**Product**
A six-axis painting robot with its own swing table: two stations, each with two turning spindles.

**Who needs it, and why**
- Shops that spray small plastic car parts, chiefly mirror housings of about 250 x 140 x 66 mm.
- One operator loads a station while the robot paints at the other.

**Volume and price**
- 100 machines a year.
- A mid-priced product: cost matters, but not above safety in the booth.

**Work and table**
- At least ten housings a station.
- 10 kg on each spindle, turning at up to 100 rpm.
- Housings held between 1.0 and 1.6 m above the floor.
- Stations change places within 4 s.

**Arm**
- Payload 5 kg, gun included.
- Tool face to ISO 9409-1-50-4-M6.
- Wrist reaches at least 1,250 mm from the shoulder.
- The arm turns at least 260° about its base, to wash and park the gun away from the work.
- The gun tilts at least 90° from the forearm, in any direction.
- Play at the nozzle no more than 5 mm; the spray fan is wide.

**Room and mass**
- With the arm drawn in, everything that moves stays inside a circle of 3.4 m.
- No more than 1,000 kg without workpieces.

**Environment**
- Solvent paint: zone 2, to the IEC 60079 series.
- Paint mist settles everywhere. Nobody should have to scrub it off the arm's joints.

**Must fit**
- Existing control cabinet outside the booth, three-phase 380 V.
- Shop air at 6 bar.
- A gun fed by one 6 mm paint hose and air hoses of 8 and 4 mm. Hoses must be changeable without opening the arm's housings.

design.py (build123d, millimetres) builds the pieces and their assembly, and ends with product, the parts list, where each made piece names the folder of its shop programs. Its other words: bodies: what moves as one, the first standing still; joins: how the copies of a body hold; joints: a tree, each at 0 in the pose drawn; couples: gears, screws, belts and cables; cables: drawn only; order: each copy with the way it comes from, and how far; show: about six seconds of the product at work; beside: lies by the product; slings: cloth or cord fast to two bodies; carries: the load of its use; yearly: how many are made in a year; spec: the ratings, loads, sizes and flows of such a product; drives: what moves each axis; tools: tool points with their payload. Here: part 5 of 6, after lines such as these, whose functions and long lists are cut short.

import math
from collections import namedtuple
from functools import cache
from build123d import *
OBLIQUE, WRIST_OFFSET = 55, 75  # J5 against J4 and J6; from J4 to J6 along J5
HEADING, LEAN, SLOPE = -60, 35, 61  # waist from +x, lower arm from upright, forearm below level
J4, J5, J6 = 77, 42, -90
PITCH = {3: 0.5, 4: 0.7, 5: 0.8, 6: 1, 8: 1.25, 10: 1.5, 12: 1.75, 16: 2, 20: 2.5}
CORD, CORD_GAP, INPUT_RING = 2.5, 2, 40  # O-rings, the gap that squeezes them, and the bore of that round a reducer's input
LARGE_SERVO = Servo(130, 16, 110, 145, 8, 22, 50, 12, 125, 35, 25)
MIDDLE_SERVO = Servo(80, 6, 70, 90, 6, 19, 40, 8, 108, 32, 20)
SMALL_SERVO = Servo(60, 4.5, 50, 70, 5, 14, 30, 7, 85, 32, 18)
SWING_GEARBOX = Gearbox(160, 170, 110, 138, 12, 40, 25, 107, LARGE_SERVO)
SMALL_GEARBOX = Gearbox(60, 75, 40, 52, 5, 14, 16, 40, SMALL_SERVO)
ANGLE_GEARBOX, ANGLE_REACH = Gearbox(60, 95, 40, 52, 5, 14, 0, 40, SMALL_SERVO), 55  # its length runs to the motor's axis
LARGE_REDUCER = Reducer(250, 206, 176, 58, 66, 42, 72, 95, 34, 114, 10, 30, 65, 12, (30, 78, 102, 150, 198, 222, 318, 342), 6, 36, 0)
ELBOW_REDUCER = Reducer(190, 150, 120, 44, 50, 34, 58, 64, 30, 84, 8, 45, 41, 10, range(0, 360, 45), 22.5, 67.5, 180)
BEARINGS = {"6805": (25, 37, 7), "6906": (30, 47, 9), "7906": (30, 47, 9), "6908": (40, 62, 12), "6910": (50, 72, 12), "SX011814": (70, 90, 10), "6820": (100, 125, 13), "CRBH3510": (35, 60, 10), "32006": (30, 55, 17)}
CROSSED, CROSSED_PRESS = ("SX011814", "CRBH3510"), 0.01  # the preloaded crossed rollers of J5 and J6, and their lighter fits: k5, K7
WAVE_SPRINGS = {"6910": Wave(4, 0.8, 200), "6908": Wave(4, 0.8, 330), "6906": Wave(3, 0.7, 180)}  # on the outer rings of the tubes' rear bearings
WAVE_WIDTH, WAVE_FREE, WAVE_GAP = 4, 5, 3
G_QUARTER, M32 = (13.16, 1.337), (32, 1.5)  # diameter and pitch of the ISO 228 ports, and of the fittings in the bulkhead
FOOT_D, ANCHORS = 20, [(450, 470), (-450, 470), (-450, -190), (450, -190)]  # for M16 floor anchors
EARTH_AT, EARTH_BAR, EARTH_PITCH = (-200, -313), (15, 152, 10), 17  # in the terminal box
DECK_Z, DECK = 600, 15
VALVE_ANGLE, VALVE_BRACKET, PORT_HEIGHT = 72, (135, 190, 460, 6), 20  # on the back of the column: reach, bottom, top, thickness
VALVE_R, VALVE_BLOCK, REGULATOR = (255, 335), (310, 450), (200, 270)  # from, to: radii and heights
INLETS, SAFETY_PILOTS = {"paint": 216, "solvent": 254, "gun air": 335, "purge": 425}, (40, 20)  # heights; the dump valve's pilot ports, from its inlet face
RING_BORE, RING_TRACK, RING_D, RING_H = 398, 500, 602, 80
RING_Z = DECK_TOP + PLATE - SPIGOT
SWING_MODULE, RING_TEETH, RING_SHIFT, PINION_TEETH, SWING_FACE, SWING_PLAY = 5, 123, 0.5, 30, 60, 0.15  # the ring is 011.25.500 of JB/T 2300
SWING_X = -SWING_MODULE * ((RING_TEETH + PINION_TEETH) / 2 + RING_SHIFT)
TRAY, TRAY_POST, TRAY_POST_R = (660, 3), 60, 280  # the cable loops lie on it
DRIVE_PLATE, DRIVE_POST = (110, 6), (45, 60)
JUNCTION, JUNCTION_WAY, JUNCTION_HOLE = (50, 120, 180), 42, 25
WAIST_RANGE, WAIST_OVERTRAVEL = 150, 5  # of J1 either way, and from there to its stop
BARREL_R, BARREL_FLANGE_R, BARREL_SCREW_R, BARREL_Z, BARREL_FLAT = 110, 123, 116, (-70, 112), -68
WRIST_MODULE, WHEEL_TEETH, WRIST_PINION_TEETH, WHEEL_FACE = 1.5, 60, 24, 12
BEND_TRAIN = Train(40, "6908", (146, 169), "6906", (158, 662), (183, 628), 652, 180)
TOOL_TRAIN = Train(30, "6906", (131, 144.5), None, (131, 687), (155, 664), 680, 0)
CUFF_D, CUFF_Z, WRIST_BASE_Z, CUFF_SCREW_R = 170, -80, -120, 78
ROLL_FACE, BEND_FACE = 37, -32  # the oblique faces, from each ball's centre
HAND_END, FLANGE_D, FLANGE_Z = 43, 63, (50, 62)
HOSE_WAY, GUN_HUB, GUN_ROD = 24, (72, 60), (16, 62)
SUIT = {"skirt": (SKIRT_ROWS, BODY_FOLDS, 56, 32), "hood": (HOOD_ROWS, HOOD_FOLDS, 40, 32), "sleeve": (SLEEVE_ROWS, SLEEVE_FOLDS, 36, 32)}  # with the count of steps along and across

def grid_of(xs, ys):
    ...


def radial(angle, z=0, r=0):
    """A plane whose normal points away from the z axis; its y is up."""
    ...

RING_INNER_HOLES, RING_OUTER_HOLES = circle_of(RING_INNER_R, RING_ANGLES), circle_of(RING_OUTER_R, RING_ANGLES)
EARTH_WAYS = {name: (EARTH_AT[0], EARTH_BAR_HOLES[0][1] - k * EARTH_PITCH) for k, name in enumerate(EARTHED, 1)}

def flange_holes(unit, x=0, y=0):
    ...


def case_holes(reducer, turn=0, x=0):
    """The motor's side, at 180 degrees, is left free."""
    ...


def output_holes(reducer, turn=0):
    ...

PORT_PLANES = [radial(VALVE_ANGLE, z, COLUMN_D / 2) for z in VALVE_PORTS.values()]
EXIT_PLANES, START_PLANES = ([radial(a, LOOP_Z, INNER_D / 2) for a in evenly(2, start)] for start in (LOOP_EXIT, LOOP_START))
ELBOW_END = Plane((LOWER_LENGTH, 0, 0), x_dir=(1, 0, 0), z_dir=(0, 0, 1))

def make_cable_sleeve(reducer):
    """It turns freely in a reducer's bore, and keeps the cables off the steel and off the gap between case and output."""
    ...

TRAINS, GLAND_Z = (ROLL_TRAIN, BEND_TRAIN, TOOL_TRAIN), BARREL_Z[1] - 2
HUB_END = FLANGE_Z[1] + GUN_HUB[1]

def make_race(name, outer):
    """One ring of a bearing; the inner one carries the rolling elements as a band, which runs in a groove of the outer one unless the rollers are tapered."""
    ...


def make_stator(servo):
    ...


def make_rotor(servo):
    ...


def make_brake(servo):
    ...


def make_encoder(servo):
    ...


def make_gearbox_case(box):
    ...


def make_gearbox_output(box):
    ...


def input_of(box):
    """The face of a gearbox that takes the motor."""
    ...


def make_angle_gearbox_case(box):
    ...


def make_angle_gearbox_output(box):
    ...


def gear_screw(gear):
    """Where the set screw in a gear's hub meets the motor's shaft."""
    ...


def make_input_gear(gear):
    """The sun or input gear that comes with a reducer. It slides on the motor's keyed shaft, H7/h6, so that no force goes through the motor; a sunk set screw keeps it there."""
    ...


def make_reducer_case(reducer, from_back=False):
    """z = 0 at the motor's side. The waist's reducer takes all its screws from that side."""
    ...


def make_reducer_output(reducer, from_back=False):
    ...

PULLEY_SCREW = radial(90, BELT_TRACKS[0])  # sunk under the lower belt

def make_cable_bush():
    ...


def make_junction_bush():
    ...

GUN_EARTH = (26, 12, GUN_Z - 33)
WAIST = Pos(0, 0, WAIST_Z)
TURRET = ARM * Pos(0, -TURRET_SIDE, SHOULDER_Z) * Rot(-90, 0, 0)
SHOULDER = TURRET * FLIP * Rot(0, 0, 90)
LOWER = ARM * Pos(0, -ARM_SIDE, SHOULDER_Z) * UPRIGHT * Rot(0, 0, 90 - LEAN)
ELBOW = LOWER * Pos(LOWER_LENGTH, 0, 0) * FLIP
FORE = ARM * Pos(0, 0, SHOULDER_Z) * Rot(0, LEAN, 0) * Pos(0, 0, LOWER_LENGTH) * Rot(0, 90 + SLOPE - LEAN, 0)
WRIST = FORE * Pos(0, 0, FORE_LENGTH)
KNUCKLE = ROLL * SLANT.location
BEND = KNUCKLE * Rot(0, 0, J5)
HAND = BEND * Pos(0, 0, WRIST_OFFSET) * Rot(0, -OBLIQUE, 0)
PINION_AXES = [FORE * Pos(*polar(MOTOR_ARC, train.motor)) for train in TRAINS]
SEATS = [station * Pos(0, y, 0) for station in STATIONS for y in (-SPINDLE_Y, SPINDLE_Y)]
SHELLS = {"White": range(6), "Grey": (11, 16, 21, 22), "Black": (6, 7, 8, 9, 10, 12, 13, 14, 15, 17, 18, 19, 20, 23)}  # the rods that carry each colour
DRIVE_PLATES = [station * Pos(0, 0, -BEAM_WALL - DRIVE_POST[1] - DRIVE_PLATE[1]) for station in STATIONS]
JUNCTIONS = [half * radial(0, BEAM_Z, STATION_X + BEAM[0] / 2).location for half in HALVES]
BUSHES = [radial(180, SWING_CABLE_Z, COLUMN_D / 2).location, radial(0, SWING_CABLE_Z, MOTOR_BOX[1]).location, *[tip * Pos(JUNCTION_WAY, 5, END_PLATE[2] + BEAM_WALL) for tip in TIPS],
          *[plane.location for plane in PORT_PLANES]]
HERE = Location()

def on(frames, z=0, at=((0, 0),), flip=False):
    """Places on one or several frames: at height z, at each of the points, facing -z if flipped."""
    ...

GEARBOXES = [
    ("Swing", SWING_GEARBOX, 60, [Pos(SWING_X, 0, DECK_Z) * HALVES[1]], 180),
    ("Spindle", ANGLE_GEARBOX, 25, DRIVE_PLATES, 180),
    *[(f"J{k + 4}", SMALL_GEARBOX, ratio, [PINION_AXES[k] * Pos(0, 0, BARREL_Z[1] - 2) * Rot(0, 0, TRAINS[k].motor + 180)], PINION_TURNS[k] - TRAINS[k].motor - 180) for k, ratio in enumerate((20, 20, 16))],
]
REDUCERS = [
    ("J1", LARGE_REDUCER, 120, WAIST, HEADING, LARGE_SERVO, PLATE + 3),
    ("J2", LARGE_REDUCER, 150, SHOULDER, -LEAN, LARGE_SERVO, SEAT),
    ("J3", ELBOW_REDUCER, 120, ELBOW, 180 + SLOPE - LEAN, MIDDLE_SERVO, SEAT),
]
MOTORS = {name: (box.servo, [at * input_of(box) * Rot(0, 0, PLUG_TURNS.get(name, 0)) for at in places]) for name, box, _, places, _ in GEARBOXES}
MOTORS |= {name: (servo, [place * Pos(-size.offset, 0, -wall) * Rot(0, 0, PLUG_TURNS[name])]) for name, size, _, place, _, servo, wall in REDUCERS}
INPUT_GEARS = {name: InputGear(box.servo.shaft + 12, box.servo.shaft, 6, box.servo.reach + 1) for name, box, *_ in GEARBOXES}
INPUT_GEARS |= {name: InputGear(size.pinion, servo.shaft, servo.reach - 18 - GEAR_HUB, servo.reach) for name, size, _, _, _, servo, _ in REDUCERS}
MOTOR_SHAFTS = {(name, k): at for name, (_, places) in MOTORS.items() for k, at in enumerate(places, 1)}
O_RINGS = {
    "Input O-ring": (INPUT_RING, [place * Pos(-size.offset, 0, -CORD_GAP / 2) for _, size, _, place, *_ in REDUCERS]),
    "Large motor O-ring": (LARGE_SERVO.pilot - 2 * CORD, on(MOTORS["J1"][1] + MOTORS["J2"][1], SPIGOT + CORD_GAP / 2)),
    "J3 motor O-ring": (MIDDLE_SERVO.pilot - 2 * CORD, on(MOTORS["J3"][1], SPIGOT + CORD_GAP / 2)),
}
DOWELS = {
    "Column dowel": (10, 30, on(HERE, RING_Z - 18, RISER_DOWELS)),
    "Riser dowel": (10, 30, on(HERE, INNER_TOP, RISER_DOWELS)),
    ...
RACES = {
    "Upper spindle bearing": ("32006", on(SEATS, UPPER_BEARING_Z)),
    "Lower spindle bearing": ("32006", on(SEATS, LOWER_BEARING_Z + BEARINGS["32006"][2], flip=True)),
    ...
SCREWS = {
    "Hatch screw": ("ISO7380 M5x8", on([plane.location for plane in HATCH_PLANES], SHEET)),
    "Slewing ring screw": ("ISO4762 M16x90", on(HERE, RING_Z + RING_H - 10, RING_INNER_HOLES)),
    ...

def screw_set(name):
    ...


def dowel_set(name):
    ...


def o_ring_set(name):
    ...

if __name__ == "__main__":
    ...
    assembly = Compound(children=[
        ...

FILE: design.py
        LOWER * ELBOW_END.location * make_cable_sleeve(ELBOW_REDUCER),  # Elbow sleeve-1
        *[at * make_junction_bush() for at in on(JUNCTIONS, 0, [(JUNCTION_WAY, 0)]) + [plane.location for plane in EXIT_PLANES]],  # Junction bush
        *[at * make_cable_bush() for at in BUSHES],  # Cable bush
        WAIST * make_reducer_case(LARGE_REDUCER, True),  # J1 reducer case-1
        WAIST * Rot(0, 0, REDUCERS[0][4]) * make_reducer_output(LARGE_REDUCER, True),  # J1 reducer output-1
        MOTORS["J1"][1][0] * make_input_gear(INPUT_GEARS["J1"]),  # J1 input gear-1
        SHOULDER * make_reducer_case(LARGE_REDUCER),  # J2 reducer case-1
        SHOULDER * Rot(0, 0, REDUCERS[1][4]) * make_reducer_output(LARGE_REDUCER),  # J2 reducer output-1
        MOTORS["J2"][1][0] * make_input_gear(INPUT_GEARS["J2"]),  # J2 input gear-1
        ELBOW * make_reducer_case(ELBOW_REDUCER),  # J3 reducer case-1
        ELBOW * Rot(0, 0, REDUCERS[2][4]) * make_reducer_output(ELBOW_REDUCER),  # J3 reducer output-1
        MOTORS["J3"][1][0] * make_input_gear(INPUT_GEARS["J3"]),  # J3 input gear-1
        *[at * make_gearbox_case(SWING_GEARBOX) for at in GEARBOXES[0][3]],  # Swing gearbox
        *[at * Rot(0, 0, GEARBOXES[0][4]) * make_gearbox_output(SWING_GEARBOX) for at in GEARBOXES[0][3]],  # Swing gearbox output
        *[at * make_input_gear(INPUT_GEARS["Swing"]) for at in MOTORS["Swing"][1]],  # Swing sun gear
        *[at * make_angle_gearbox_case(ANGLE_GEARBOX) for at in GEARBOXES[1][3]],  # Spindle gearbox
        *[at * Rot(0, 0, GEARBOXES[1][4]) * make_angle_gearbox_output(ANGLE_GEARBOX) for at in GEARBOXES[1][3]],  # Spindle gearbox output
        *[at * make_input_gear(INPUT_GEARS["Spindle"]) for at in MOTORS["Spindle"][1]],  # Spindle sun gear
        *[at * make_gearbox_case(SMALL_GEARBOX) for at in GEARBOXES[2][3]],  # J4 gearbox
        *[at * Rot(0, 0, GEARBOXES[2][4]) * make_gearbox_output(SMALL_GEARBOX) for at in GEARBOXES[2][3]],  # J4 gearbox output
        *[at * make_input_gear(INPUT_GEARS["J4"]) for at in MOTORS["J4"][1]],  # J4 sun gear
        *[at * make_gearbox_case(SMALL_GEARBOX) for at in GEARBOXES[3][3]],  # J5 gearbox
        *[at * Rot(0, 0, GEARBOXES[3][4]) * make_gearbox_output(SMALL_GEARBOX) for at in GEARBOXES[3][3]],  # J5 gearbox output
        *[at * make_input_gear(INPUT_GEARS["J5"]) for at in MOTORS["J5"][1]],  # J5 sun gear
        *[at * make_gearbox_case(SMALL_GEARBOX) for at in GEARBOXES[4][3]],  # J6 gearbox
        *[at * Rot(0, 0, GEARBOXES[4][4]) * make_gearbox_output(SMALL_GEARBOX) for at in GEARBOXES[4][3]],  # J6 gearbox output
        *[at * make_input_gear(INPUT_GEARS["J6"]) for at in MOTORS["J6"][1]],  # J6 sun gear
        *[at * make_stator(LARGE_SERVO) for at in MOTORS["J1"][1]],  # J1 stator
        *[at * make_rotor(LARGE_SERVO) for at in MOTORS["J1"][1]],  # J1 rotor
        *[at * make_brake(LARGE_SERVO) for at in MOTORS["J1"][1]],  # J1 brake
        *[at * make_encoder(LARGE_SERVO) for at in MOTORS["J1"][1]],  # J1 encoder
        *[at * make_stator(LARGE_SERVO) for at in MOTORS["J2"][1]],  # J2 stator
        *[at * make_rotor(LARGE_SERVO) for at in MOTORS["J2"][1]],  # J2 rotor
        *[at * make_brake(LARGE_SERVO) for at in MOTORS["J2"][1]],  # J2 brake
        *[at * make_encoder(LARGE_SERVO) for at in MOTORS["J2"][1]],  # J2 encoder
        *[at * make_stator(MIDDLE_SERVO) for at in MOTORS["J3"][1]],  # J3 stator
        *[at * make_rotor(MIDDLE_SERVO) for at in MOTORS["J3"][1]],  # J3 rotor
        *[at * make_brake(MIDDLE_SERVO) for at in MOTORS["J3"][1]],  # J3 brake
        *[at * make_encoder(MIDDLE_SERVO) for at in MOTORS["J3"][1]],  # J3 encoder
        *[at * make_stator(SMALL_SERVO) for at in MOTORS["J4"][1]],  # J4 stator
        *[at * make_rotor(SMALL_SERVO) for at in MOTORS["J4"][1]],  # J4 rotor
        *[at * make_brake(SMALL_SERVO) for at in MOTORS["J4"][1]],  # J4 brake
        *[at * make_encoder(SMALL_SERVO) for at in MOTORS["J4"][1]],  # J4 encoder
        *[at * make_stator(SMALL_SERVO) for at in MOTORS["J5"][1]],  # J5 stator
        *[at * make_rotor(SMALL_SERVO) for at in MOTORS["J5"][1]],  # J5 rotor
        *[at * make_brake(SMALL_SERVO) for at in MOTORS["J5"][1]],  # J5 brake
        *[at * make_encoder(SMALL_SERVO) for at in MOTORS["J5"][1]],  # J5 encoder
        *[at * make_stator(SMALL_SERVO) for at in MOTORS["J6"][1]],  # J6 stator
        *[at * make_rotor(SMALL_SERVO) for at in MOTORS["J6"][1]],  # J6 rotor
        *[at * make_brake(SMALL_SERVO) for at in MOTORS["J6"][1]],  # J6 brake
        *[at * make_encoder(SMALL_SERVO) for at in MOTORS["J6"][1]],  # J6 encoder
        *[at * make_stator(LARGE_SERVO) for at in MOTORS["Swing"][1]],  # Swing stator
        *[at * make_rotor(LARGE_SERVO) for at in MOTORS["Swing"][1]],  # Swing rotor
        *[at * make_brake(LARGE_SERVO) for at in MOTORS["Swing"][1]],  # Swing brake
        *[at * make_encoder(LARGE_SERVO) for at in MOTORS["Swing"][1]],  # Swing encoder
        *[at * make_stator(SMALL_SERVO) for at in MOTORS["Spindle"][1]],  # Spindle stator
        *[at * make_rotor(SMALL_SERVO) for at in MOTORS["Spindle"][1]],  # Spindle rotor
        *[at * make_brake(SMALL_SERVO) for at in MOTORS["Spindle"][1]],  # Spindle brake
        *[at * make_encoder(SMALL_SERVO) for at in MOTORS["Spindle"][1]],  # Spindle encoder
        *[at * make_race("32006", False) for at in RACES["Upper spindle bearing"][1]],  # Upper spindle bearing inner
        *[at * make_race("32006", True) for at in RACES["Upper spindle bearing"][1]],  # Upper spindle bearing outer
        *[at * make_race("32006", False) for at in RACES["Lower spindle bearing"][1]],  # Lower spindle bearing inner
        *[at * make_race("32006", True) for at in RACES["Lower spindle bearing"][1]],  # Lower spindle bearing outer
        *[at * make_race("6805", False) for at in RACES["Pinion bearing"][1]],  # Pinion bearing inner
        *[at * make_race("6805", True) for at in RACES["Pinion bearing"][1]],  # Pinion bearing outer
        *[at * make_race("6910", False) for at in RACES["Roll tube bearing"][1]],  # Roll tube bearing inner
        *[at * make_race("6910", True) for at in RACES["Roll tube bearing"][1]],  # Roll tube bearing outer
        *[at * make_race("6908", False) for at in RACES["Bend tube bearing"][1]],  # Bend tube bearing inner
        *[at * make_race("6908", True) for at in RACES["Bend tube bearing"][1]],  # Bend tube bearing outer
        *[at * make_race("6906", False) for at in RACES["Tool tube bearing"][1]],  # Tool tube bearing inner
        *[at * make_race("6906", True) for at in RACES["Tool tube bearing"][1]],  # Tool tube bearing outer
        *[at * make_race("7906", False) for at in RACES["Idler bearing"][1]],  # Idler bearing inner
        *[at * make_race("7906", True) for at in RACES["Idler bearing"][1]],  # Idler bearing outer
        *[at * make_race("6820", False) for at in RACES["J4 bearing"][1]],  # J4 bearing inner
        *[at * make_race("6820", True) for at in RACES["J4 bearing"][1]],  # J4 bearing outer
        *[at * make_race("SX011814", False) for at in RACES["J5 bearing"][1]],  # J5 bearing inner
        *[at * make_race("SX011814", True) for at in RACES["J5 bearing"][1]],  # J5 bearing outer
        *[at * make_race("CRBH3510", False) for at in RACES["J6 bearing"][1]],  # J6 bearing inner
        *[at * make_race("CRBH3510", True) for at in RACES["J6 bearing"][1]],  # J6 bearing outer
        *o_ring_set("Input O-ring"),  # Input O-ring
        *o_ring_set("Large motor O-ring"),  # Large motor O-ring
        *o_ring_set("J3 motor O-ring"),  # J3 motor O-ring
        *dowel_set("Column dowel"),  # Column dowel
        *dowel_set("Riser dowel"),  # Riser dowel
        *dowel_set("Base dowel"),  # Base dowel
        *dowel_set("Waist dowel"),  # Waist dowel
        *dowel_set("Case dowel"),  # Case dowel
        *dowel_set("J3 case dowel"),  # J3 case dowel
        *dowel_set("Output dowel"),  # Output dowel
        *dowel_set("Zero pin"),  # Zero pin
        *dowel_set("Guide dowel"),  # Guide dowel
        *dowel_set("Forearm dowel"),  # Forearm dowel
        *dowel_set("Roll dowel"),  # Roll dowel
        *dowel_set("Bend dowel"),  # Bend dowel
        *dowel_set("Flange dowel"),  # Flange dowel
        *screw_set("Hatch screw"),  # Hatch screw
        *screw_set("Slewing ring screw"),  # Slewing ring screw
        *screw_set("Swing gearbox screw"),  # Swing gearbox screw
        *screw_set("Swing pinion screw"),  # Swing pinion screw
        *screw_set("Guard screw"),  # Guard screw
        *screw_set("Motor box screw"),  # Motor box screw
        *screw_set("Socket screw"),  # Socket screw
        *screw_set("Valve screw"),  # Valve screw
        *screw_set("Board screw"),  # Board screw
        *screw_set("Hood screw"),  # Hood screw
        *screw_set("Column screw"),  # Column screw
        *screw_set("Riser screw"),  # Riser screw
        *screw_set("Earth screw"),  # Earth screw
        *screw_set("Drum screw"),  # Drum screw
        *screw_set("Tray screw"),  # Tray screw
        *screw_set("Drum cover screw"),  # Drum cover screw
        *screw_set("Drum lid screw"),  # Drum lid screw
        *screw_set("Beam root screw"),  # Beam root screw
        *screw_set("Beam tip screw"),  # Beam tip screw
        *screw_set("Beam lid screw"),  # Beam lid screw
        *screw_set("End cap screw"),  # End cap screw
        *screw_set("Junction box screw"),  # Junction box screw
        *screw_set("Spindle gearbox screw"),  # Spindle gearbox screw
        *screw_set("Drive plate screw"),  # Drive plate screw
        *screw_set("Drive post screw"),  # Drive post screw
        *screw_set("Drive lid screw"),  # Drive lid screw
        *screw_set("Station box screw"),  # Station box screw
        *screw_set("Drive pulley screw"),  # Drive pulley screw
        *screw_set("Main earth screw"),  # Main earth screw
        *screw_set("Earth way screw"),  # Earth way screw
        *screw_set("Suit earth screw"),  # Suit earth screw
        *screw_set("Gun earth screw"),  # Gun earth screw
        *screw_set("Table earth screw"),  # Table earth screw
        *screw_set("Housing screw"),  # Housing screw
        *screw_set("Grease plug"),  # Grease plug
        *screw_set("Spindle plate screw"),  # Spindle plate screw
        *screw_set("Pulley screw"),  # Pulley screw
        *screw_set("Hub screw"),  # Hub screw
        *screw_set("Disc screw"),  # Disc screw
        *screw_set("Tab screw"),  # Tab screw
        *screw_set("Base screw"),  # Base screw
        *screw_set("Base lid screw"),  # Base lid screw
        *screw_set("Waist plate screw"),  # Waist plate screw
        *screw_set("Waist stop screw"),  # Waist stop screw
        *screw_set("J1 case screw"),  # J1 case screw
        *screw_set("J1 output screw"),  # J1 output screw
        *screw_set("J2 case screw"),  # J2 case screw
        *screw_set("J2 output screw"),  # J2 output screw
        *screw_set("J3 case screw"),  # J3 case screw
        *screw_set("J3 output screw"),  # J3 output screw
        *screw_set("Turret cover screw"),  # Turret cover screw
        *screw_set("Dome screw"),  # Dome screw
        *screw_set("Motor cap screw"),  # Motor cap screw
        *screw_set("Rear cover screw"),  # Rear cover screw
        *screw_set("Elbow lid screw"),  # Elbow lid screw
        *screw_set("Wrist gearbox screw"),  # Wrist gearbox screw
        *screw_set("Pinion screw"),  # Pinion screw
        *screw_set("Input gear screw"),  # Input gear screw
        *screw_set("Motor plate screw"),  # Motor plate screw
        *screw_set("Gear case screw"),  # Gear case screw
        *screw_set("Forearm screw"),  # Forearm screw
        *screw_set("Mastering plug"),  # Mastering plug
        *screw_set("Wrist base screw"),  # Wrist base screw
        *screw_set("Roll ring screw"),  # Roll ring screw
        *screw_set("Roll hub screw"),  # Roll hub screw
        *screw_set("Bend ring screw"),  # Bend ring screw
        *screw_set("Bend shell screw"),  # Bend shell screw
        *screw_set("Tool ring screw"),  # Tool ring screw
        *screw_set("Gun hub screw"),  # Gun hub screw
        *screw_set("Gland screw"),  # Gland screw
        *screw_set("Gun rod screw"),  # Gun rod screw
        *screw_set("Gun screw"),  # Gun screw
        *screw_set("J1 motor screw"),  # J1 motor screw
        *screw_set("J2 motor screw"),  # J2 motor screw
        *screw_set("J3 motor screw"),  # J3 motor screw
        *screw_set("J4 motor screw"),  # J4 motor screw
        *screw_set("J5 motor screw"),  # J5 motor screw
        *screw_set("J6 motor screw"),  # J6 motor screw
        *screw_set("Swing motor screw"),  # Swing motor screw
        *screw_set("Spindle motor screw"),  # Spindle motor screw
    ])


# ======== The product


def c(name, *numbers):
    """Copies of a piece: the first, or those numbered."""
    return [f"{name}-{k}" for k in numbers or (1,)]


def each(name, count, first=1):
    return c(name, *range(first, first + count))


def one(names, number=1):
    return [f"{name}-{number}" for name in names.split(", ")]


def screws(names, part=1, parts=1):
    """All the screws of these sets, or one of their equal parts."""
    return [copy for name in names.split(", ") for size in [len(SCREWS[name][1]) // parts] for copy in each(name, size, (part - 1) * size + 1)]


def point(frame, x=0, y=0, z=0):
    return [round(v, 3) for v in (frame * Pos(x, y, z)).position]


def way(frame, x=0, y=0, z=1):
    return [round(v, 6) for v in ((frame * Pos(x, y, z)).position - frame.position).normalized()]


def made(folder, material, finish, **more):
    return {"folder": folder, "material": material, "finish": finish, **more}


def bought(name, finish, grams, **more):
    return {"bought": name, "finish": finish, "grams": grams, **more}


def threads(m, z0, z1, at=((0, 0),), male=False, frame=HERE, pitch=None):
    return [{"male": male, "d": m, "pitch": pitch or PITCH[m], "from": point(frame, x, y, z0), "to": point(frame, x, y, z1)} for x, y in at]


def stud(size, z0, z1):
    return threads(size[0], z0, z1, male=True, pitch=size[1])


def inlet_threads(*names):
    return threads(G_QUARTER[0], VALVE_R[1] + 12, VALVE_R[1], grid_of([INLETS[name] for name in names], [PORT_HEIGHT]), frame=Plane.YZ.location, pitch=G_QUARTER[1])


STEEL, THIN_STEEL, SHAFT_STEEL, GEAR_STEEL = "mild steel S235", "steel DC01", "steel C45", "case-hardening steel 16MnCr5"
ALLOY, CAST_ALLOY, SHEET_ALLOY = "aluminium 6061-T6", "aluminium A356", "aluminium 5052-H32"
SPUN_ALLOY, FREE_STAINLESS, SHEET_STAINLESS, ROD_STEEL = "aluminium 3003-H14", "stainless steel 303", "stainless steel 304", "structural steel S355"
TUBE_STEEL, HARD_STAINLESS = "alloy steel 42CrMo4", "stainless steel 420"  # both bought quenched and tempered
ACETAL = "acetal (POM)"
CREAM, GREY, DARK, BLACK, WHITE = "#e3e3d6 paint", "#8b8a82 paint", "#55544e paint", "#1c1c1e paint", "#e9e9e6 paint"
SERVO_DATA = {LARGE_SERVO: ("1.5 kW 7.2 N m", 7600), MIDDLE_SERVO: ("1 kW 3.2 N m", 3500), SMALL_SERVO: ("400 W 1.27 N m", 1700)}
GEARBOX_GRAMS, REDUCER_GRAMS = {SWING_GEARBOX: 19000, SMALL_GEARBOX: 1100, ANGLE_GEARBOX: 1900}, {LARGE_REDUCER: 19000, ELBOW_REDUCER: 8800}


def gear_threads(name):
    gear = INPUT_GEARS[name]
    return threads(4, 0, (gear.d - gear.bore) / 2, frame=gear_screw(gear).location)


def drive_pieces():
    pieces = {}
    for name, (servo, _) in MOTORS.items():
        rating, grams = SERVO_DATA[servo]
        unit = f"AC servo motor {rating}, {servo.frame} frame, with shaft seal, thermal protector, 24 V brake and 17-bit absolute encoder" + ", for zone 2" * (name[0] != "J")
        for part, finish, share in (("stator", BLACK, 0.55), ("rotor", "steel", 0.25), ("brake", BLACK, 0.16), ("encoder", "#a82820 plastic", 0.04)):
            pieces[f"{name} {part}"] = bought(unit, finish, round(share * grams))
    for name, box, ratio, _, _ in GEARBOXES:
        unit, grams, servo = "right-angle " * (box is ANGLE_GEARBOX) + f"planetary gearbox size {box.d}, {ratio}:1, shaft {box.shaft} x {box.reach}", GEARBOX_GRAMS[box], box.servo
        tapped = threads(box.screw, 0, -2.4 * box.screw, flange_holes(box)) + threads(servo.screw, 0, 3 * servo.screw, flange_holes(servo), frame=input_of(box))
        pieces |= {f"{name} gearbox": bought(unit, "aluminium", round(0.76 * grams), threads=tapped), f"{name} sun gear": bought(unit, "steel", 80, threads=gear_threads(name))}
        pieces[f"{name} gearbox output"] = bought(unit, "steel", round(0.19 * grams), threads=threads(10, box.reach, box.reach - 24) if box is SWING_GEARBOX else [])
    for name, r, ratio, *_ in REDUCERS:
        unit, grams, waist = f"hollow cycloidal reducer size {r.d}, {ratio}:1, with its main bearings, seals, grease plugs and input gear", REDUCER_GRAMS[r], name == "J1"
        pieces[f"{name} reducer case"] = bought(unit, "blackened steel", round(0.55 * grams), threads=threads(r.case_screw, 0, r.flange, case_holes(r)) if waist else [])
        pieces[f"{name} reducer output"] = bought(unit, "steel", round(0.44 * grams), threads=[] if waist else threads(r.output_screw, r.length, r.length - 20, output_holes(r)))
        pieces[f"{name} input gear"] = bought(unit, "steel", 110, threads=gear_threads(name))
    for name, (size, _) in RACES.items():
        bore, d, width = BEARINGS[size]
        kind = "tapered roller" if size == "32006" else "crossed roller" if size in CROSSED else "angular contact ball" if size == "7906" else "four-point ball" if name[0] == "J" else "thin-section ball"
        play = "" if size == "32006" else ", preloaded, without play" if size in CROSSED else ", 25 degrees, matched back to back" if size == "7906" else ", clearance C3"
        pieces |= {f"{name} {part}": bought(f"{kind} bearing in size {size}, {bore} x {d} x {width}{play}", "steel", round(share * (d * d - bore * bore) * width / 225)) for part, share in (("inner", 0.62), ("outer", 0.38))}
    return pieces


SLEWING_RING, WORKPIECE = "four-point slewing bearing 011.25.500, 602 x 398 x 80, external gear module 5, 123 teeth, shift 0.5", "car mirror housing, the workpiece"
GUN_NAME, POT_NAME, SUIT_WHITE = "automatic air spray gun, nozzle 1.2, with swivel hose fittings and earth point", "stainless paint pot 50 l with lid", "#f6f5f3 fabric"
LINER_NAME = "convoluted antistatic PTFE hose 20 x 17 with plain cuffs, one flared"
PIECES = {
    "Base plate": made("base_plate", STEEL, CREAM),
    "Levelling foot": bought("levelling foot M20, pad 100", "zinc steel", 800, threads=threads(FOOT_D, 22, 85, male=True)),
    "Foot nut": {"bought": "ISO4032 M20"},
    "Column": made("column", STEEL, CREAM),
    "Hatch": made("hatch", THIN_STEEL, CREAM),
    "Gusset": made("gusset", STEEL, CREAM),
    "Deck": made("deck", STEEL, CREAM),
    "Seat ring": made("seat_ring", STEEL, CREAM),
    "Column foot": made("column_foot", STEEL, CREAM),
    "Inner column": made("inner_column", STEEL, CREAM),
    "Column flange": made("column_flange", STEEL, CREAM),
    "Guard post": made("guard_post", STEEL, CREAM),
    "Nose guard": made("nose_guard", THIN_STEEL, CREAM),
    "Nose guard top": made("nose_guard_top", THIN_STEEL, CREAM),
    "Tail guard": made("tail_guard", THIN_STEEL, CREAM),
    "Tail guard top": made("tail_guard_top", THIN_STEEL, CREAM),
    "Motor box": made("motor_box", THIN_STEEL, CREAM),
    "Motor box back": made("motor_box_back", THIN_STEEL, CREAM),
    "Motor box lid": made("motor_box_lid", THIN_STEEL, CREAM),
    "Clinch nut": {"bought": "CLINCH M4"},
    "Terminal frame": made("terminal_frame", STEEL, CREAM),
    "Terminal hood": made("terminal_hood", THIN_STEEL, CREAM),
    "Cable cowl": made("cable_cowl", THIN_STEEL, CREAM),
    "Socket": bought("heavy-duty modular connector size 24B for zone 2, IP65, keyed and locked, 500 V, with leading earth and potted leads", "aluminium", 420),
    "Earth bar": bought("brass earth bar 15 x 10, seven ways M5", "brass", 175, threads=threads(5, 0, EARTH_BAR[2], EARTH_WAYS.values())),
    "Main earth washer": {"bought": "DIN137 M6"},
    "Earth way washer": {"bought": "DIN137 M5"},
    "Valve bracket": made("valve_bracket", STEEL, CREAM),
    "Valve block": bought("air manifold with two inlets, three on-off and two proportional valves, Ex mb, 24 V 3 W each, with potted lead", "aluminium", 1300, threads=inlet_threads("gun air", "purge")),
    "Paint regulator": bought("air-piloted stainless paint regulator 0.3 to 4 bar, with flush valve", "stainless steel", 900, threads=inlet_threads("paint", "solvent")),
    "Dump valve": bought("3/2 safety exhaust valve G1/4, normally closed, Ex mb, 24 V 3 W, with potted lead", "aluminium", 280, threads=stud(G_QUARTER, 0, -10)),
    "Shut-off valve": bought("air-piloted stainless 2/2 paint valve G1/4, spring-closed, PTFE seat", "stainless steel", 190, threads=stud(G_QUARTER, 0, -10)),
    "Purge regulator": bought("relieving air regulator G1/4, set to 2 bar and locked", "aluminium", 150, threads=stud(G_QUARTER, 0, -10)),
    "Board spacer": bought("hexagon spacer M3 x 10, male and female", "brass", 2, threads=threads(3, 0, -5, male=True) + threads(3, 10, 3)),
    "Interface board": made("interface_board", "FR4", "green"),
    "Slewing inner ring": bought(SLEWING_RING, "steel", 36000),
    "Slewing gear ring": bought(SLEWING_RING, "steel", 49000, threads=threads(16, RING_H, RING_H - 32, RING_OUTER_HOLES)),
    "Swing pinion": made("swing_pinion", GEAR_STEEL, "steel"),
    "Pinion washer": made("pinion_washer", STEEL, "zinc steel"),
    "Riser foot": made("riser_foot", STEEL, CREAM),
    "Riser": made("riser", STEEL, CREAM),
    "Riser flange": made("riser_flange", STEEL, GREY),
    "Earth nut": {"bought": "ISO4035 M10"},
    "Bulkhead": made("bulkhead", STEEL, GREY),
    "Neck": made("neck", STEEL, GREY),
    "Cable transit": bought("split rubber cable transit 72, bored for the harness", "black rubber", 130, material="rubber NBR"),
    "Purge vent": bought("purge vent valve, bore 25, 250 l/min at 5 mbar, with NAMUR flow switch, Ex ia, M32 x 1.5 bulkhead", "aluminium", 260, threads=stud(M32, 0, 13)),
    "Relief valve": bought("relief valve, bore 25, opens at 10 mbar, with spark barrier, M32 x 1.5 bulkhead", "aluminium", 220, threads=stud(M32, 0, 13)),
    "Cable gland": bought("split cable gland M32 x 1.5 for an 11 mm cable with plug, IP66", "black plastic", 35, threads=stud(M32, 0, 13)),
    "Bulkhead nut": bought("lock nut M32 x 1.5, 41 across flats", "nickel", 38, threads=threads(M32[0], 0, 7, pitch=M32[1])),
    "Pressure switch": bought("pressure switch 2 mbar, NAMUR, Ex ia, M16 bulkhead", "aluminium", 130, threads=threads(16, 0, 13, male=True)),
    "Vent nut": {"bought": "ISO4035 M16"},
    "Swing sensor": bought("inductive proximity switch M12 x 1, range 4 mm, NAMUR 8.2 V, Ex ia", "nickel", 30, threads=threads(12, 0, -35, male=True, pitch=1)),
    "Drum floor": made("drum_floor", STEEL, CREAM),
    "Drum pad": made("drum_pad", STEEL, CREAM),
    "Drum rim": made("drum_rim", STEEL, CREAM),
    "Tray post": bought("hexagon spacer M6 x 60, male and female", "zinc steel", 38, threads=threads(6, 0, -8, male=True) + threads(6, TRAY_POST, TRAY_POST - 13)),
    "Cable tray": made("cable_tray", SHEET_ALLOY, "aluminium"),
    "Drum lid": made("drum_lid", STEEL, CREAM),
    "Sensor flag": made("sensor_flag", STEEL, "#aeada2 paint"),
    "Drum cover": made("drum_cover", THIN_STEEL, CREAM),
    "Main beam": made("main_beam", STEEL, CREAM),
    "Beam flange": made("beam_flange", STEEL, CREAM),
    "Beam lid": made("beam_lid", THIN_STEEL, CREAM),
    "Cross beam pad": made("cross_beam_pad", STEEL, CREAM),
    "Cross beam": made("cross_beam", STEEL, CREAM),
    "End frame": made("end_frame", STEEL, CREAM),
    "End cap": made("end_cap", STEEL, CREAM),
    "Junction box": bought("die-cast junction box 180 x 120 x 50, Ex e, IP66, with blanking plugs", CREAM, 900),
    "Drive plate": made("drive_plate", STEEL, "zinc steel"),
    "Drive post": bought("hexagon spacer M6 x 60", "zinc steel", 28, threads=threads(6, 0, DRIVE_POST[1])),
    "Drive pulley": bought("two-track timing pulley HTD 40-5M-15 with three flanges, bore 14 with keyway and M5 set screw hole", "aluminium", 300, threads=threads(5, 7, 31, frame=PULLEY_SCREW.location)),
    "Belt": bought("timing belt HTD 1240-5M-15, high-torque, antistatic", "black rubber", 70, material="rubber"),
    "Drive lid": made("drive_lid", THIN_STEEL, CREAM),
    "Station box": bought("die-cast terminal box 175 x 112 x 90, Ex e, with lugs and a blanked gland", CREAM, 600),
    "Spindle plate": made("spindle_plate", STEEL, CREAM),
    "Spindle housing": made("spindle_housing", SHAFT_STEEL, CREAM),
    "Spindle seal": bought("shaft seal DIN 3760 40 x 55 x 7, FKM", "black rubber", 12, material="rubber FKM"),
    "Earth brush": bought("sprung silver-graphite earthing brush 6 mm, 3 N as fitted, in a holder with M6 stud and lead", "brass", 12, threads=threads(6, 0, 12, male=True)),
    "Spindle": made("spindle", SHAFT_STEEL, "steel"),
    "Spindle key": bought("parallel key DIN 6885 A 8 x 7 x 25", "steel", 10),
    "Spindle pulley": bought("two-track timing pulley HTD 40-5M-15 with three flanges, bore 30 with keyway", "aluminium", 250),
    "Bearing spacer": made("bearing_spacer", SHAFT_STEEL, "steel"),
    "Seal collar": made("seal_collar", SHAFT_STEEL, "steel"),
    "Slinger": made("slinger", SHEET_STAINLESS, "stainless steel"),
    "Pulley washer": made("pulley_washer", STEEL, "zinc steel"),
    "Disc hub": made("disc_hub", ALLOY, DARK),
    "Disc": made("disc", STEEL, DARK),
    "Rod": made("rod", ROD_STEEL, BLACK),
    "Rod tab": made("rod_tab", STEEL, BLACK),
    "Rod nut": {"bought": "ISO7040 M12"},
    "White mirror housing": bought(WORKPIECE, "#f4f4ee paint", 110, material="ABS", prop=True),
    "Grey mirror housing": bought(WORKPIECE, "#5d6268 paint", 110, material="ABS", prop=True),
    "Black mirror housing": bought(WORKPIECE, "#121214 paint", 110, material="ABS", prop=True),
    "Paint pot": bought(POT_NAME, "chrome", 9000, material="stainless steel 304"),
    "Paint pot lid": bought(POT_NAME, "#d9d8cf paint", 2800, material=ALLOY),
    "Base": made("base", "cast iron", GREY),
    "Base gasket": bought("self-adhesive closed-cell NBR foam strip 18 x 5, laid round the window", "black rubber", 8, material="foam"),
    "Base lid": made("base_lid", THIN_STEEL, GREY),
    "Waist plate": made("waist_plate", ALLOY, "aluminium"),
    "Waist stop": made("waist_stop", STEEL, "zinc steel"),
    "Turret": made("turret", "ductile iron", WHITE),
    "Turret gasket": made("turret_gasket", "rubber NBR", "black rubber"),
    "Turret cover": made("turret_cover", CAST_ALLOY, WHITE),
    "Lower arm": made("lower_arm", CAST_ALLOY, WHITE),
    "J2 washer": {"bought": "ISO7089 M12"},
    "Dome gasket": made("dome_gasket", "rubber NBR", "black rubber"),
    "Shoulder dome": made("shoulder_dome", SPUN_ALLOY, WHITE),
    "Cap gasket": made("cap_gasket", "rubber NBR", "black rubber"),
    "Motor cap": made("motor_cap", CAST_ALLOY, WHITE),
    "Elbow housing": made("elbow_housing", CAST_ALLOY, WHITE),
    "J3 washer": {"bought": "ISO7089 M10"},
    "Elbow lid gasket": made("elbow_lid_gasket", "rubber NBR", "black rubber"),
    "Elbow lid": made("elbow_lid", SHEET_ALLOY, WHITE),
    "Rear gasket": made("rear_gasket", "rubber NBR", "black rubber"),
    "Rear cover": made("rear_cover", CAST_ALLOY, WHITE),
    "Motor plate": made("motor_plate", ALLOY, "aluminium"),
    "Gear case": made("gear_case", ALLOY, WHITE),
    "Forearm tube": made("forearm_tube", ALLOY, WHITE),
    "Roll tube": made("roll_tube", TUBE_STEEL, "steel"),
    "Bend tube": made("bend_tube", TUBE_STEEL, "steel"),
    "Tool tube": made("tool_tube", TUBE_STEEL, "steel"),
    "Roll wheel": made("roll_wheel", GEAR_STEEL, "steel"),
    "Bend wheel": made("bend_wheel", GEAR_STEEL, "steel"),
    "Tool wheel": made("tool_wheel", GEAR_STEEL, "steel"),
    **{f"{name} tube spring": bought(f"wave washer for a {train.bearing} bearing, {wave.waves} waves, strip {WAVE_WIDTH} x {wave.strip}, free height {WAVE_FREE}, {wave.newtons} N at {WAVE_GAP}", "blackened steel", 4,
                                     material="spring steel", flexible=True) for name, train in zip(("Roll", "Bend", "Tool"), TRAINS) for wave in [WAVE_SPRINGS[train.bearing]]},
    "Roll pinion": made("roll_pinion", GEAR_STEEL, "steel"),
    "Bend pinion": made("bend_pinion", GEAR_STEEL, "steel"),
    "Tool pinion": made("tool_pinion", GEAR_STEEL, "steel"),
    "Tube key": bought("parallel key DIN 6885-3 A 5 x 3 x 10", "steel", 1),
    "Wrist base": made("wrist_base", ALLOY, DARK),
    "Roll ring": made("roll_ring", ALLOY, DARK),
    "J4 seal": bought("shaft seal 108 x 118 x 6, FKM, lathe-cut to order", "black rubber", 12, material="rubber FKM"),
    "Roll shell": made("roll_shell", ALLOY, DARK),
    "Roll sleeve": made("roll_sleeve", HARD_STAINLESS, "stainless steel"),
    "Roll hub": made("roll_hub", SHAFT_STEEL, "steel"),
    "Bend drive bevel": made("bend_drive_bevel", GEAR_STEEL, "steel"),
    "Bend bevel": made("bend_bevel", GEAR_STEEL, "steel"),
    "Tool bevel": made("tool_bevel", GEAR_STEEL, "steel"),
    "Tool shim": bought("shim washer 30 x 34 x 0.5, picked from steps of 0.02", "steel", 1),
    "Bend shim": bought("shim washer 40 x 46 x 0.5, picked from steps of 0.02", "steel", 2),
    "Grease nipple": bought("flush grease nipple DIN 3405 A M6", "zinc steel", 2, threads=threads(6, 0, -6, male=True)),
    "Idler tube": made("idler_tube", TUBE_STEEL, "steel"),
    "Bend ring": made("bend_ring", ALLOY, DARK),
    "J5 seal": bought("shaft seal 76 x 84 x 4, FKM, lathe-cut to order", "black rubber", 5, material="rubber FKM"),
    "Seal sleeve": made("seal_sleeve", HARD_STAINLESS, "stainless steel"),
    "Bend shell": made("bend_shell", ALLOY, GREY),
    "Tool ring": made("tool_ring", ALLOY, GREY),
    "J6 seal": bought("shaft seal 40 x 55 x 5, FKM, lathe-cut to order", "black rubber", 7, material="rubber FKM"),
    "Tool flange": made("tool_flange", HARD_STAINLESS, "stainless steel"),
    "Tool spacer": made("tool_spacer", SHAFT_STEEL, "steel"),
    "Liner seal": bought("shaft seal 20 x 28 x 4, FKM", "black rubber", 2, material="rubber FKM"),
    "Gun hub": made("gun_hub", ALLOY, "aluminium"),
    "Gun rod": made("gun_rod", FREE_STAINLESS, "stainless steel"),

    "Gun body": bought(GUN_NAME, "#3a3a3e paint", 380, threads=threads(6, 15, 8, frame=radial(180, HUB_END + GUN_ROD[1] - 27).location) + threads(4, 0, 10, frame=Pos(*GUN_EARTH))),
    "Air cap": bought(GUN_NAME, "aluminium", 70),
    "Needle knob": bought(GUN_NAME, "chrome", 60),
    "Gun elbow": bought(GUN_NAME, "chrome", 70),
    "Near skirt": made("near_skirt", "fabric", SUIT_WHITE),
    "Far skirt": made("far_skirt", "fabric", SUIT_WHITE),
    "Near hood": made("near_hood", "fabric", SUIT_WHITE),
    "Far hood": made("far_hood", "fabric", SUIT_WHITE),
    "Near sleeve": made("near_sleeve", "fabric", SUIT_WHITE),
    "Far sleeve": made("far_sleeve", "fabric", SUIT_WHITE),
    "Suit tie": bought("webbing tie with hook-and-loop patch", SUIT_WHITE, 6, material="fabric"),
    "Skirt tie": bought("short conductive webbing tie with hook-and-loop patch and 10 mm earthing stud", SUIT_WHITE, 6, material="fabric"),
    "Hem band": bought("stiff webbing band 18 mm", SUIT_WHITE, 25, material="fabric"),
    "Cuff band": bought("elastic webbing band 13 mm", SUIT_WHITE, 8, material="fabric"),
    "Hose liner": bought(LINER_NAME, "white plastic", 100, material="PTFE", flexible=True),
    "Roll liner": bought(LINER_NAME, "white plastic", 10, material="PTFE", flexible=True),
    "Bend liner": bought(LINER_NAME, "white plastic", 18, material="PTFE", flexible=True),
    "Hose tunnel": made("hose_tunnel", ALLOY, "aluminium"),
    "Tunnel bush": bought("push-in tube bush 32 x 25 with lip", "black rubber", 8, material="rubber FKM"),
    "Hose clamp": bought("rubber-lined hose clamp 15 mm on an M6 post", "zinc steel", 12, threads=threads(6, 0, -10, male=True)),
    "Hose gland": bought("gland ring 32 x 25 x 8", "black rubber", 5, material="rubber FKM"),
    "Gland plate": made("gland_plate", SHEET_ALLOY, "aluminium"),
    "Purge fitting": bought("push-in air diffuser for 8 mm tube, orifice 4 mm, on a blind M5 stud", "nickel", 16, threads=threads(5, 0, -5, male=True)),
    "Stop block": made("stop_block", STEEL, CREAM),
    "Stop buffer": bought("polyurethane buffer 50 x 75, 350 J, on a steel plate with M10 stud", BLACK, 240, threads=threads(10, 0, -14, male=True)),
    "Cable clamp": bought("rubber-lined cable clamp 12 mm on an M6 post", "zinc steel", 12, threads=threads(6, 0, -10, male=True)),
    "Harness clamp": bought("rubber-lined harness clamp 28 mm on an M6 post", "zinc steel", 25, threads=threads(6, 0, -10, male=True)),
    "Elbow clamp": bought("split push-in strain relief bush 50 x 28, slotted", "black rubber", 17, material="rubber NBR"),
    "Cable sleeve": made("cable_sleeve", ACETAL, "black plastic"),
    "Elbow sleeve": made("elbow_sleeve", ACETAL, "black plastic"),
    "Junction bush": bought("push-in cable bush 25 x 19", "black rubber", 4, material="rubber"),
    "Cable bush": bought("push-in cable bush 20 x 11", "black rubber", 3, material="rubber"),
    **drive_pieces(),
    **{name: {"bought": f"ORING {bore:g}x{CORD}"} for name, (bore, _) in O_RINGS.items()},
    **{name: {"bought": f"ISO2338 {d}x{length}"} for name, (d, length, _) in DOWELS.items()},
    **{name: {"bought": size} for name, (size, _) in SCREWS.items()},
    **{name: bought(f"cone-point set screw ISO 4027, M6 x {length}", "blackened steel", length // 6, threads=threads(6, 0, 2.25 - length, male=True)) for name, length in (("Gun rod screw", 25), ("Gun screw", 10))},
}


def motor_case(name, k=1, parts=1):
    return one(f"{name} stator, {name} brake, {name} encoder", k) + screws(f"{name} motor screw", k, parts)


def shaft_number(name, k):
    return list(MOTOR_SHAFTS).index((name, k)) + 1


def motor_rotor(name, gear, k=1):
    return one(f"{name} rotor, {name} {gear}", k) + c("Input gear screw", shaft_number(name, k))


def shell_on(rod):
    return next(f"{colour} mirror housing-{list(rods).index(rod) + 1}" for colour, rods in SHELLS.items() if rod in rods)


def station_copies(k):
    """What swings with one beam."""
    pair = (2 * k - 1, 2 * k)
    return (one("Drum pad, Drum cover, Drum lid, Cable tray, Main beam, Cross beam, Cross beam pad, Drive plate, Drive lid, Junction box, Junction bush, Spindle gearbox, Cable clamp", k) + c("Cable bush", k + 2)
            + motor_case("Spindle", k, 2) + each("Drive post", 4, 4 * k - 3) + each("Beam lid", 4, 4 * k - 3)
            + [copy for n in pair for copy in one("Beam flange, End frame, End cap, Spindle plate, Spindle housing, Spindle seal, Earth brush, Grease plug, Upper spindle bearing outer, Lower spindle bearing outer, Belt", n)
               + c("Spindle seal", n + 4) + c("Grease nipple", n + 2)])


def spindle_copies(k):
    rods = range(6 * k - 5, 6 * k + 1)
    return (one("Spindle, Bearing spacer, Seal collar, Slinger, Spindle pulley, Pulley washer, Pulley screw, Disc hub, Hub screw, Disc, Upper spindle bearing inner, Lower spindle bearing inner", k) + c("Spindle key", 2 * k - 1, 2 * k)
            + screws("Disc screw", k, 4) + [copy for n in rods for copy in one("Rod, Rod tab, Rod nut, Tab screw", n) + [shell_on(n - 1)]])


BODIES = {
    "frame": c("Base plate"),
    "table": one("Slewing gear ring, Drum floor, Drum rim, Sensor flag, Station box") + c("Stop block", 3) + each("Tray post", 6) + station_copies(1) + station_copies(2)
    + screws("Drum screw, Tray screw, Table earth screw, Drum cover screw, Drum lid screw, Beam root screw, Beam tip screw, Beam lid screw, End cap screw")
    + screws("Junction box screw, Spindle gearbox screw, Drive plate screw, Drive post screw, Drive lid screw, Station box screw, Housing screw, Spindle plate screw"),
    "swing pinion": one("Swing pinion, Swing gearbox output, Pinion washer, Swing pinion screw"),
    "swing rotor": motor_rotor("Swing", "sun gear"),
    **{f"spindle {k}": spindle_copies(k) for k in (1, 2, 3, 4)},
    **{f"pulley {k}": one("Drive pulley, Drive pulley screw, Spindle gearbox output", k) for k in (1, 2)},
    **{f"spindle rotor {k}": motor_rotor("Spindle", "sun gear", k) for k in (1, 2)},
    "turret": one("Turret, J1 reducer output, J2 reducer case, Turret gasket, Turret cover, Interface board, Output dowel, Zero pin, Near skirt, Far skirt, Skirt tie, Hem band") + each("Board spacer", 4) + c("Hose clamp", 1, 2)
    + c("Cable sleeve") + c("Harness clamp", 3) + c("Cable clamp", 5) + one("Case dowel, Input O-ring, Large motor O-ring", 2) + motor_case("J2") + screws("J1 output screw, J2 case screw, Turret cover screw, Board screw, Suit earth screw"),
    "lower arm": one("Lower arm, J2 reducer output, J3 reducer case, J3 case dowel, J3 motor O-ring, Dome gasket, Shoulder dome, Cap gasket, Motor cap, Harness clamp, Elbow sleeve, Suit tie") + each("J2 washer", 8)
    + one("Output dowel, Zero pin, Harness clamp, Cable sleeve", 2) + one("Input O-ring, Hose clamp", 3) + motor_case("J3") + screws("J2 output screw, J3 case screw, Dome screw, Motor cap screw"),
    "forearm": one("Elbow housing, Elbow clamp, J3 reducer output, Elbow lid gasket, Elbow lid, Rear gasket, Rear cover, Motor plate, Gear case, Forearm tube, Wrist base, Roll ring, J4 seal, J4 bearing outer, Roll tube bearing outer, Roll tube spring")
    + one("J4 gearbox, J5 gearbox, J6 gearbox, Near hood, Far hood, Near sleeve, Far sleeve, Cuff band, Hose liner, Hose gland, Gland plate, Purge fitting, Forearm dowel, Grease nipple") + c("Pinion bearing outer", 1, 2)
    + one("Output dowel, Zero pin, Tunnel bush", 3) + c("Hose tunnel", 2) + c("Guide dowel", 1, 2) + each("J3 washer", 8) + motor_case("J4") + motor_case("J5") + motor_case("J6")
    + screws("J3 output screw, Gland screw, Elbow lid screw, Rear cover screw, Wrist gearbox screw, Motor plate screw, Gear case screw, Forearm screw, Mastering plug, Wrist base screw, Roll ring screw"),
    "roll": one("Roll shell, Roll hub, Roll tube, Roll wheel, Roll tube bearing inner, J4 bearing inner, J5 bearing outer, Bend ring, J5 seal, Roll sleeve, Roll dowel, Roll liner, Bend tube spring")
    + c("Grease nipple", 2) + c("Tube key", 1, 2) + c("Bend tube bearing outer", 1, 2) + screws("Roll hub screw, Bend ring screw"),
    "bend tube": one("Bend tube, Bend wheel, Bend drive bevel, Bend shim, Tool tube spring") + c("Tube key", 3, 4) + c("Bend tube bearing inner", 1, 2) + c("Tool tube bearing outer", 1, 2),
    "tool tube": one("Tool tube, Tool wheel, Tool bevel, Tool shim") + c("Tube key", 5, 6) + c("Tool tube bearing inner", 1, 2),
    "bend": one("Bend shell, Bend bevel, Seal sleeve, J5 bearing inner, J6 bearing outer, Tool ring, J6 seal, Bend liner") + c("Bend dowel", 1, 2) + c("Idler bearing outer", 1, 2) + screws("Bend shell screw, Tool ring screw"),
    "idler": c("Idler tube") + c("Tool bevel", 2, 3) + c("Tool shim", 2, 3) + c("Tube key", 7, 8) + c("Idler bearing inner", 1, 2),
    "tool": one("Tool flange, Tool spacer, J6 bearing inner, Flange dowel, Liner seal, Gun hub, Gun rod, Gun body, Air cap, Needle knob, Gun elbow, Gun screw, Gun rod screw") + one("Tool bevel, Tool shim", 4) + c("Tube key", 9) + screws("Gun hub screw, Gun earth screw"),
    **{f"J{k} rotor": motor_rotor(f"J{k}", "input gear") for k in (1, 2, 3)},
    **{f"J{k} rotor": motor_rotor(f"J{k}", "sun gear") for k in (4, 5, 6)},
    **{f"J{k} pinion": one(f"{name} pinion, J{k} gearbox output") + (c("Pinion bearing inner", k - 3) if k < 6 else c("Pinion screw")) for k, name in ((4, "Roll"), (5, "Bend"), (6, "Tool"))},
}


def joined(how, first, *others):
    return [[first, other, how] for group in others for other in group]


# All screws of the arm, the drives and the spindles are set in medium threadlocker; the metal joint faces of the purged arm get flange sealant.
# The seats of the slewing ring and the flanges of inner column and riser are faced and drilled after welding.
JOINS = [
    # Fillet welds, MAG
    *joined("weld", "Base plate-1", one("Column, Terminal frame, Cable cowl"), each("Gusset", 4)),
    *joined("weld", "Column-1", one("Deck, Valve bracket"), each("Gusset", 8)),
    *joined("weld", "Deck-1", one("Seat ring, Motor box, Motor box back"), each("Guard post", 4), each("Gusset", 4, 5), c("Stop block", 1, 2)),
    *joined("weld", "Terminal frame-1", c("Cable cowl")),
    *joined("weld", "Drum floor-1", c("Stop block", 3)),
    *joined("weld", "Motor box-1", c("Motor box back")),
    *joined("weld", "Inner column-1", one("Column foot, Column flange")),
    *joined("weld", "Nose guard-1", c("Nose guard top")),
    *joined("weld", "Tail guard-1", c("Tail guard top")),
    *joined("weld", "Riser-1", one("Riser foot, Riser flange")),
    *joined("weld", "Bulkhead-1", c("Neck")),
    *joined("weld", "Drum lid-1", c("Sensor flag")),
    *[join for k in (1, 2) for pair in [(2 * k - 1, 2 * k)] for join in joined("weld", f"Drum pad-{k}", one("Drum floor, Drum rim")) + joined("weld", f"Main beam-{k}", c("Beam flange", *pair))
      + joined("weld", f"Cross beam-{k}", c("Cross beam pad", k), c("End frame", *pair))],
    *[[f"Rod-{k}", f"Rod tab-{k}", "weld"] for k in range(1, 25)],  # on the tab's top only, away from the thread
    # Press fits
    *[join for k in (1, 2, 3, 4) for join in joined("press", f"Spindle housing-{k}", one("Upper spindle bearing outer, Lower spindle bearing outer", k), c("Spindle seal", k, k + 4))
      + joined("press", f"Spindle-{k}", one("Upper spindle bearing inner, Lower spindle bearing inner", k))],
    *joined("press", "Motor box-1", each("Clinch nut", 6)),
    *joined("press", "Motor box back-1", each("Clinch nut", 6, 7), c("Cable bush", 2)),
    *[[f"Cross beam-{k}", bush, "press"] for k in (1, 2) for bush in (f"Cable bush-{k + 2}", f"Junction bush-{k}")],
    *joined("press", "Riser flange-1", c("Base dowel", 1, 2)),
    *joined("press", "Column flange-1", c("Riser dowel", 1, 2)),
    *joined("press", "Seat ring-1", c("Column dowel", 1, 2)),
    *joined("press", "Column-1", c("Cable bush"), each("Cable bush", len(PORT_PLANES), 5)),
    *joined("press", "Inner column-1", c("Junction bush", 3, 4)),
    *joined("press", "Bulkhead-1", c("Tunnel bush")),
    *joined("press", "Hose tunnel-1", c("Tunnel bush", 1, 2)),
    *joined("press", "Hose tunnel-2", c("Tunnel bush", 3), c("Hose gland")),
    *joined("press", "Waist plate-1", c("Tunnel bush", 2)),
    *[[f"J{k} reducer case-1", dowel, "press"] for k, dowel in enumerate(c("Case dowel", 1, 2) + c("J3 case dowel"), 1)],
    *[[link, f"Zero pin-{k}", "press"] for k, link in enumerate(one("Turret, Lower arm, Elbow housing"), 1)],
    ["Turret-1", "Output dowel-1", "press"], ["Elbow housing-1", "Output dowel-3", "press"],
    *joined("press", "Motor plate-1", c("Hose gland"), c("Guide dowel", 1, 2)),
    *joined("press", "Gear case-1", c("Forearm dowel"), c("Pinion bearing outer", 1, 2)),
    *joined("press", "Roll tube-1", one("Roll wheel, Roll hub, Roll tube bearing inner")),
    *joined("press", "Bend tube-1", one("Bend wheel, Bend drive bevel"), c("Bend tube bearing inner", 1, 2)),
    *joined("press", "Tool tube-1", one("Tool wheel, Tool bevel"), c("Tool tube bearing inner", 1, 2)),
    *joined("press", "Idler tube-1", c("Tool bevel", 2, 3), c("Idler bearing inner", 1, 2)),
    *joined("press", "Bend bevel-1", one("J5 bearing inner, Seal sleeve, Bend shell"), c("Bend dowel", 1, 2)),
    *joined("press", "Roll shell-1", one("J4 bearing inner, J5 bearing outer, Roll sleeve, Roll dowel")),
    *joined("press", "Tool flange-1", one("J6 bearing inner, Flange dowel, Liner seal"), c("Tool bevel", 4)),
    *[[a, b, "press"] for a, b in [("Base-1", "Waist dowel-1"), ("Wrist base-1", "J4 bearing outer-1"), ("Bend shell-1", "J6 bearing outer-1"), ("Roll ring-1", "J4 seal-1"), ("Bend ring-1", "J5 seal-1"),
                                   ("Tool ring-1", "J6 seal-1"), ("Neck-1", "Cable transit-1"), ("Elbow housing-1", "Elbow clamp-1"), ("Rear cover-1", "Tunnel bush-3")]],
    ["Paint pot lid-1", "Paint pot-1", "rests"],
    *[[shell_on(k), f"Rod-{k + 1}", "rests"] for k in range(24)],
    # The suit is one closed cover. Ties hold it on turret and lower arm, a band on the wrist, and its hem turns round the base
    *[[f"Near {name}-1", f"Far {name}-1", "sew"] for name in SUIT],
    *[[f"{side} hood-1", f"{side} {name}-1", "sew"] for side in ("Near", "Far") for name in ("skirt", "sleeve")],
    *joined("sew", "Hem band-1", one("Near skirt, Far skirt")),
    *joined("sew", "Skirt tie-1", c("Near skirt")),
    *joined("sew", "Cuff band-1", one("Near sleeve, Far sleeve")),
    *joined("sew", "Suit tie-1", one("Near skirt, Far skirt, Near hood, Far hood")),
    ["Suit tie-1", "Lower arm-1", "glue"], ["Skirt tie-1", "Turret-1", "glue"],  # hook and loop, of which only the hook patch is stuck on
    ["Cuff band-1", "Wrist base-1", "tie"],  # it grips by its own stretch, with no knot
]


def hinge(name, parent, moves, frame, span=None):
    return {"name": name, "type": "hinge", "on": parent, "moves": moves, "at": point(frame), "axis": way(frame), **({"range": list(span)} if span else {})}


JOINTS = [
    hinge("J1", "frame", "turret", WAIST * Pos(0, 0, 50), (-WAIST_RANGE - HEADING, WAIST_RANGE - HEADING)),
    hinge("J2", "turret", "lower arm", TURRET * Pos(0, 0, -50), (-65 - LEAN, 110 - LEAN)),
    hinge("J3", "lower arm", "forearm", ELBOW * Pos(0, 0, 40), (LEAN - SLOPE - 80, LEAN - SLOPE + 70)),
    # Each wrist axis has its two turns, but for the hoses' sake the controller keeps the sum of the three within one turn either way
    hinge("J4", "forearm", "roll", WRIST * Pos(0, 0, CUFF_Z), (-360 - J4, 360 - J4)),
    hinge("J5", "roll", "bend", KNUCKLE * Pos(0, 0, ROLL_FACE), (-360 - J5, 360 - J5)),
    hinge("J6", "bend", "tool", HAND * Pos(0, 0, HAND_END), (-360 - J6, 360 - J6)),
    hinge("swing", "frame", "table", Pos(0, 0, RING_Z + RING_H / 2), (0, 180)),
    *[hinge(f"spindle {k + 1}", "table", f"spindle {k + 1}", seat) for k, seat in enumerate(SEATS)],
    *[hinge(body, parent, body, frame) for body, parent, frame in [
        ("swing pinion", "frame", Pos(SWING_X, 0, DECK_Z)),
        ("swing rotor", "frame", MOTORS["Swing"][1][0]),
        *[(f"pulley {k + 1}", "table", DRIVE_PLATES[k]) for k in (0, 1)],
        *[(f"spindle rotor {k + 1}", "table", MOTORS["Spindle"][1][k]) for k in (0, 1)],
        ("bend tube", "roll", FORE * Pos(0, 0, BEND_TRAIN.shoulders[1])),
        ("tool tube", "bend tube", FORE * Pos(0, 0, TOOL_TRAIN.shoulders[1])),
        ("idler", "bend", BEND * Pos(0, 0, WRIST_OFFSET / 2)),
        *[(f"J{k + 4} pinion", "forearm", axis * Pos(0, 0, BARREL_Z[1])) for k, axis in enumerate(PINION_AXES)],
        *[(f"J{k + 1} rotor", parent, MOTORS[f"J{k + 1}"][1][0]) for k, parent in enumerate(["frame", "turret", "lower arm"] + 3 * ["forearm"])],
    ]],
]


def couple(follows, drive, ratio, a, b, **more):
    return {"follows": follows, "drive": drive, "ratio": ratio, "between": [a, b], **more}


WHEEL_RATIO = WHEEL_TEETH / WRIST_PINION_TEETH
RATIOS = {name: ratio for name, _, ratio, *_ in GEARBOXES + REDUCERS}
COUPLES = [
    *[couple(f"{j} rotor", j, -RATIOS[j], f"{j} input gear-1", f"{j} reducer output-1", unit=True) for j in ("J1", "J2", "J3")],
    couple("bend tube", "J5", 1, "Bend drive bevel-1", "Bend bevel-1"),
    couple("idler", "J6", 1, "Tool bevel-3", "Tool bevel-4"),
    couple("tool tube", "idler", 1, "Tool bevel-1", "Tool bevel-2"),
    # The wrist is a differential: the J5 pinion also turns with J4, and the J6 pinion with J4 and J5, at the same ratio; each is given its own axis only
    *[couple(f"{j} pinion", drive, -WHEEL_RATIO, f"{name} pinion-1", f"{name} wheel-1") for j, drive, name in (("J4", "J4", "Roll"), ("J5", "bend tube", "Bend"), ("J6", "tool tube", "Tool"))],
    *[couple(f"{j} rotor", f"{j} pinion", RATIOS[j], f"{j} sun gear-1", f"{j} gearbox output-1", unit=True) for j in ("J4", "J5", "J6")],
    couple("swing pinion", "swing", -RING_TEETH / PINION_TEETH, "Swing pinion-1", "Slewing gear ring-1"),
    couple("swing rotor", "swing pinion", RATIOS["Swing"], "Swing sun gear-1", "Swing gearbox output-1", unit=True),
    *[{"follows": f"pulley {k}", "drive": f"spindle {2 * k - 1}", "between": [f"Drive pulley-{k}", f"Spindle pulley-{2 * k - 1}"], "belt": f"Belt-{2 * k - 1}"} for k in (1, 2)],
    *[{"follows": f"spindle {2 * k}", "drive": f"pulley {k}", "between": [f"Spindle pulley-{2 * k}", f"Drive pulley-{k}"], "belt": f"Belt-{2 * k}"} for k in (1, 2)],
    *[couple(f"spindle rotor {k}", f"pulley {k}", RATIOS["Spindle"], f"Spindle sun gear-{k}", f"Spindle gearbox output-{k}", unit=True) for k in (1, 2)],
]
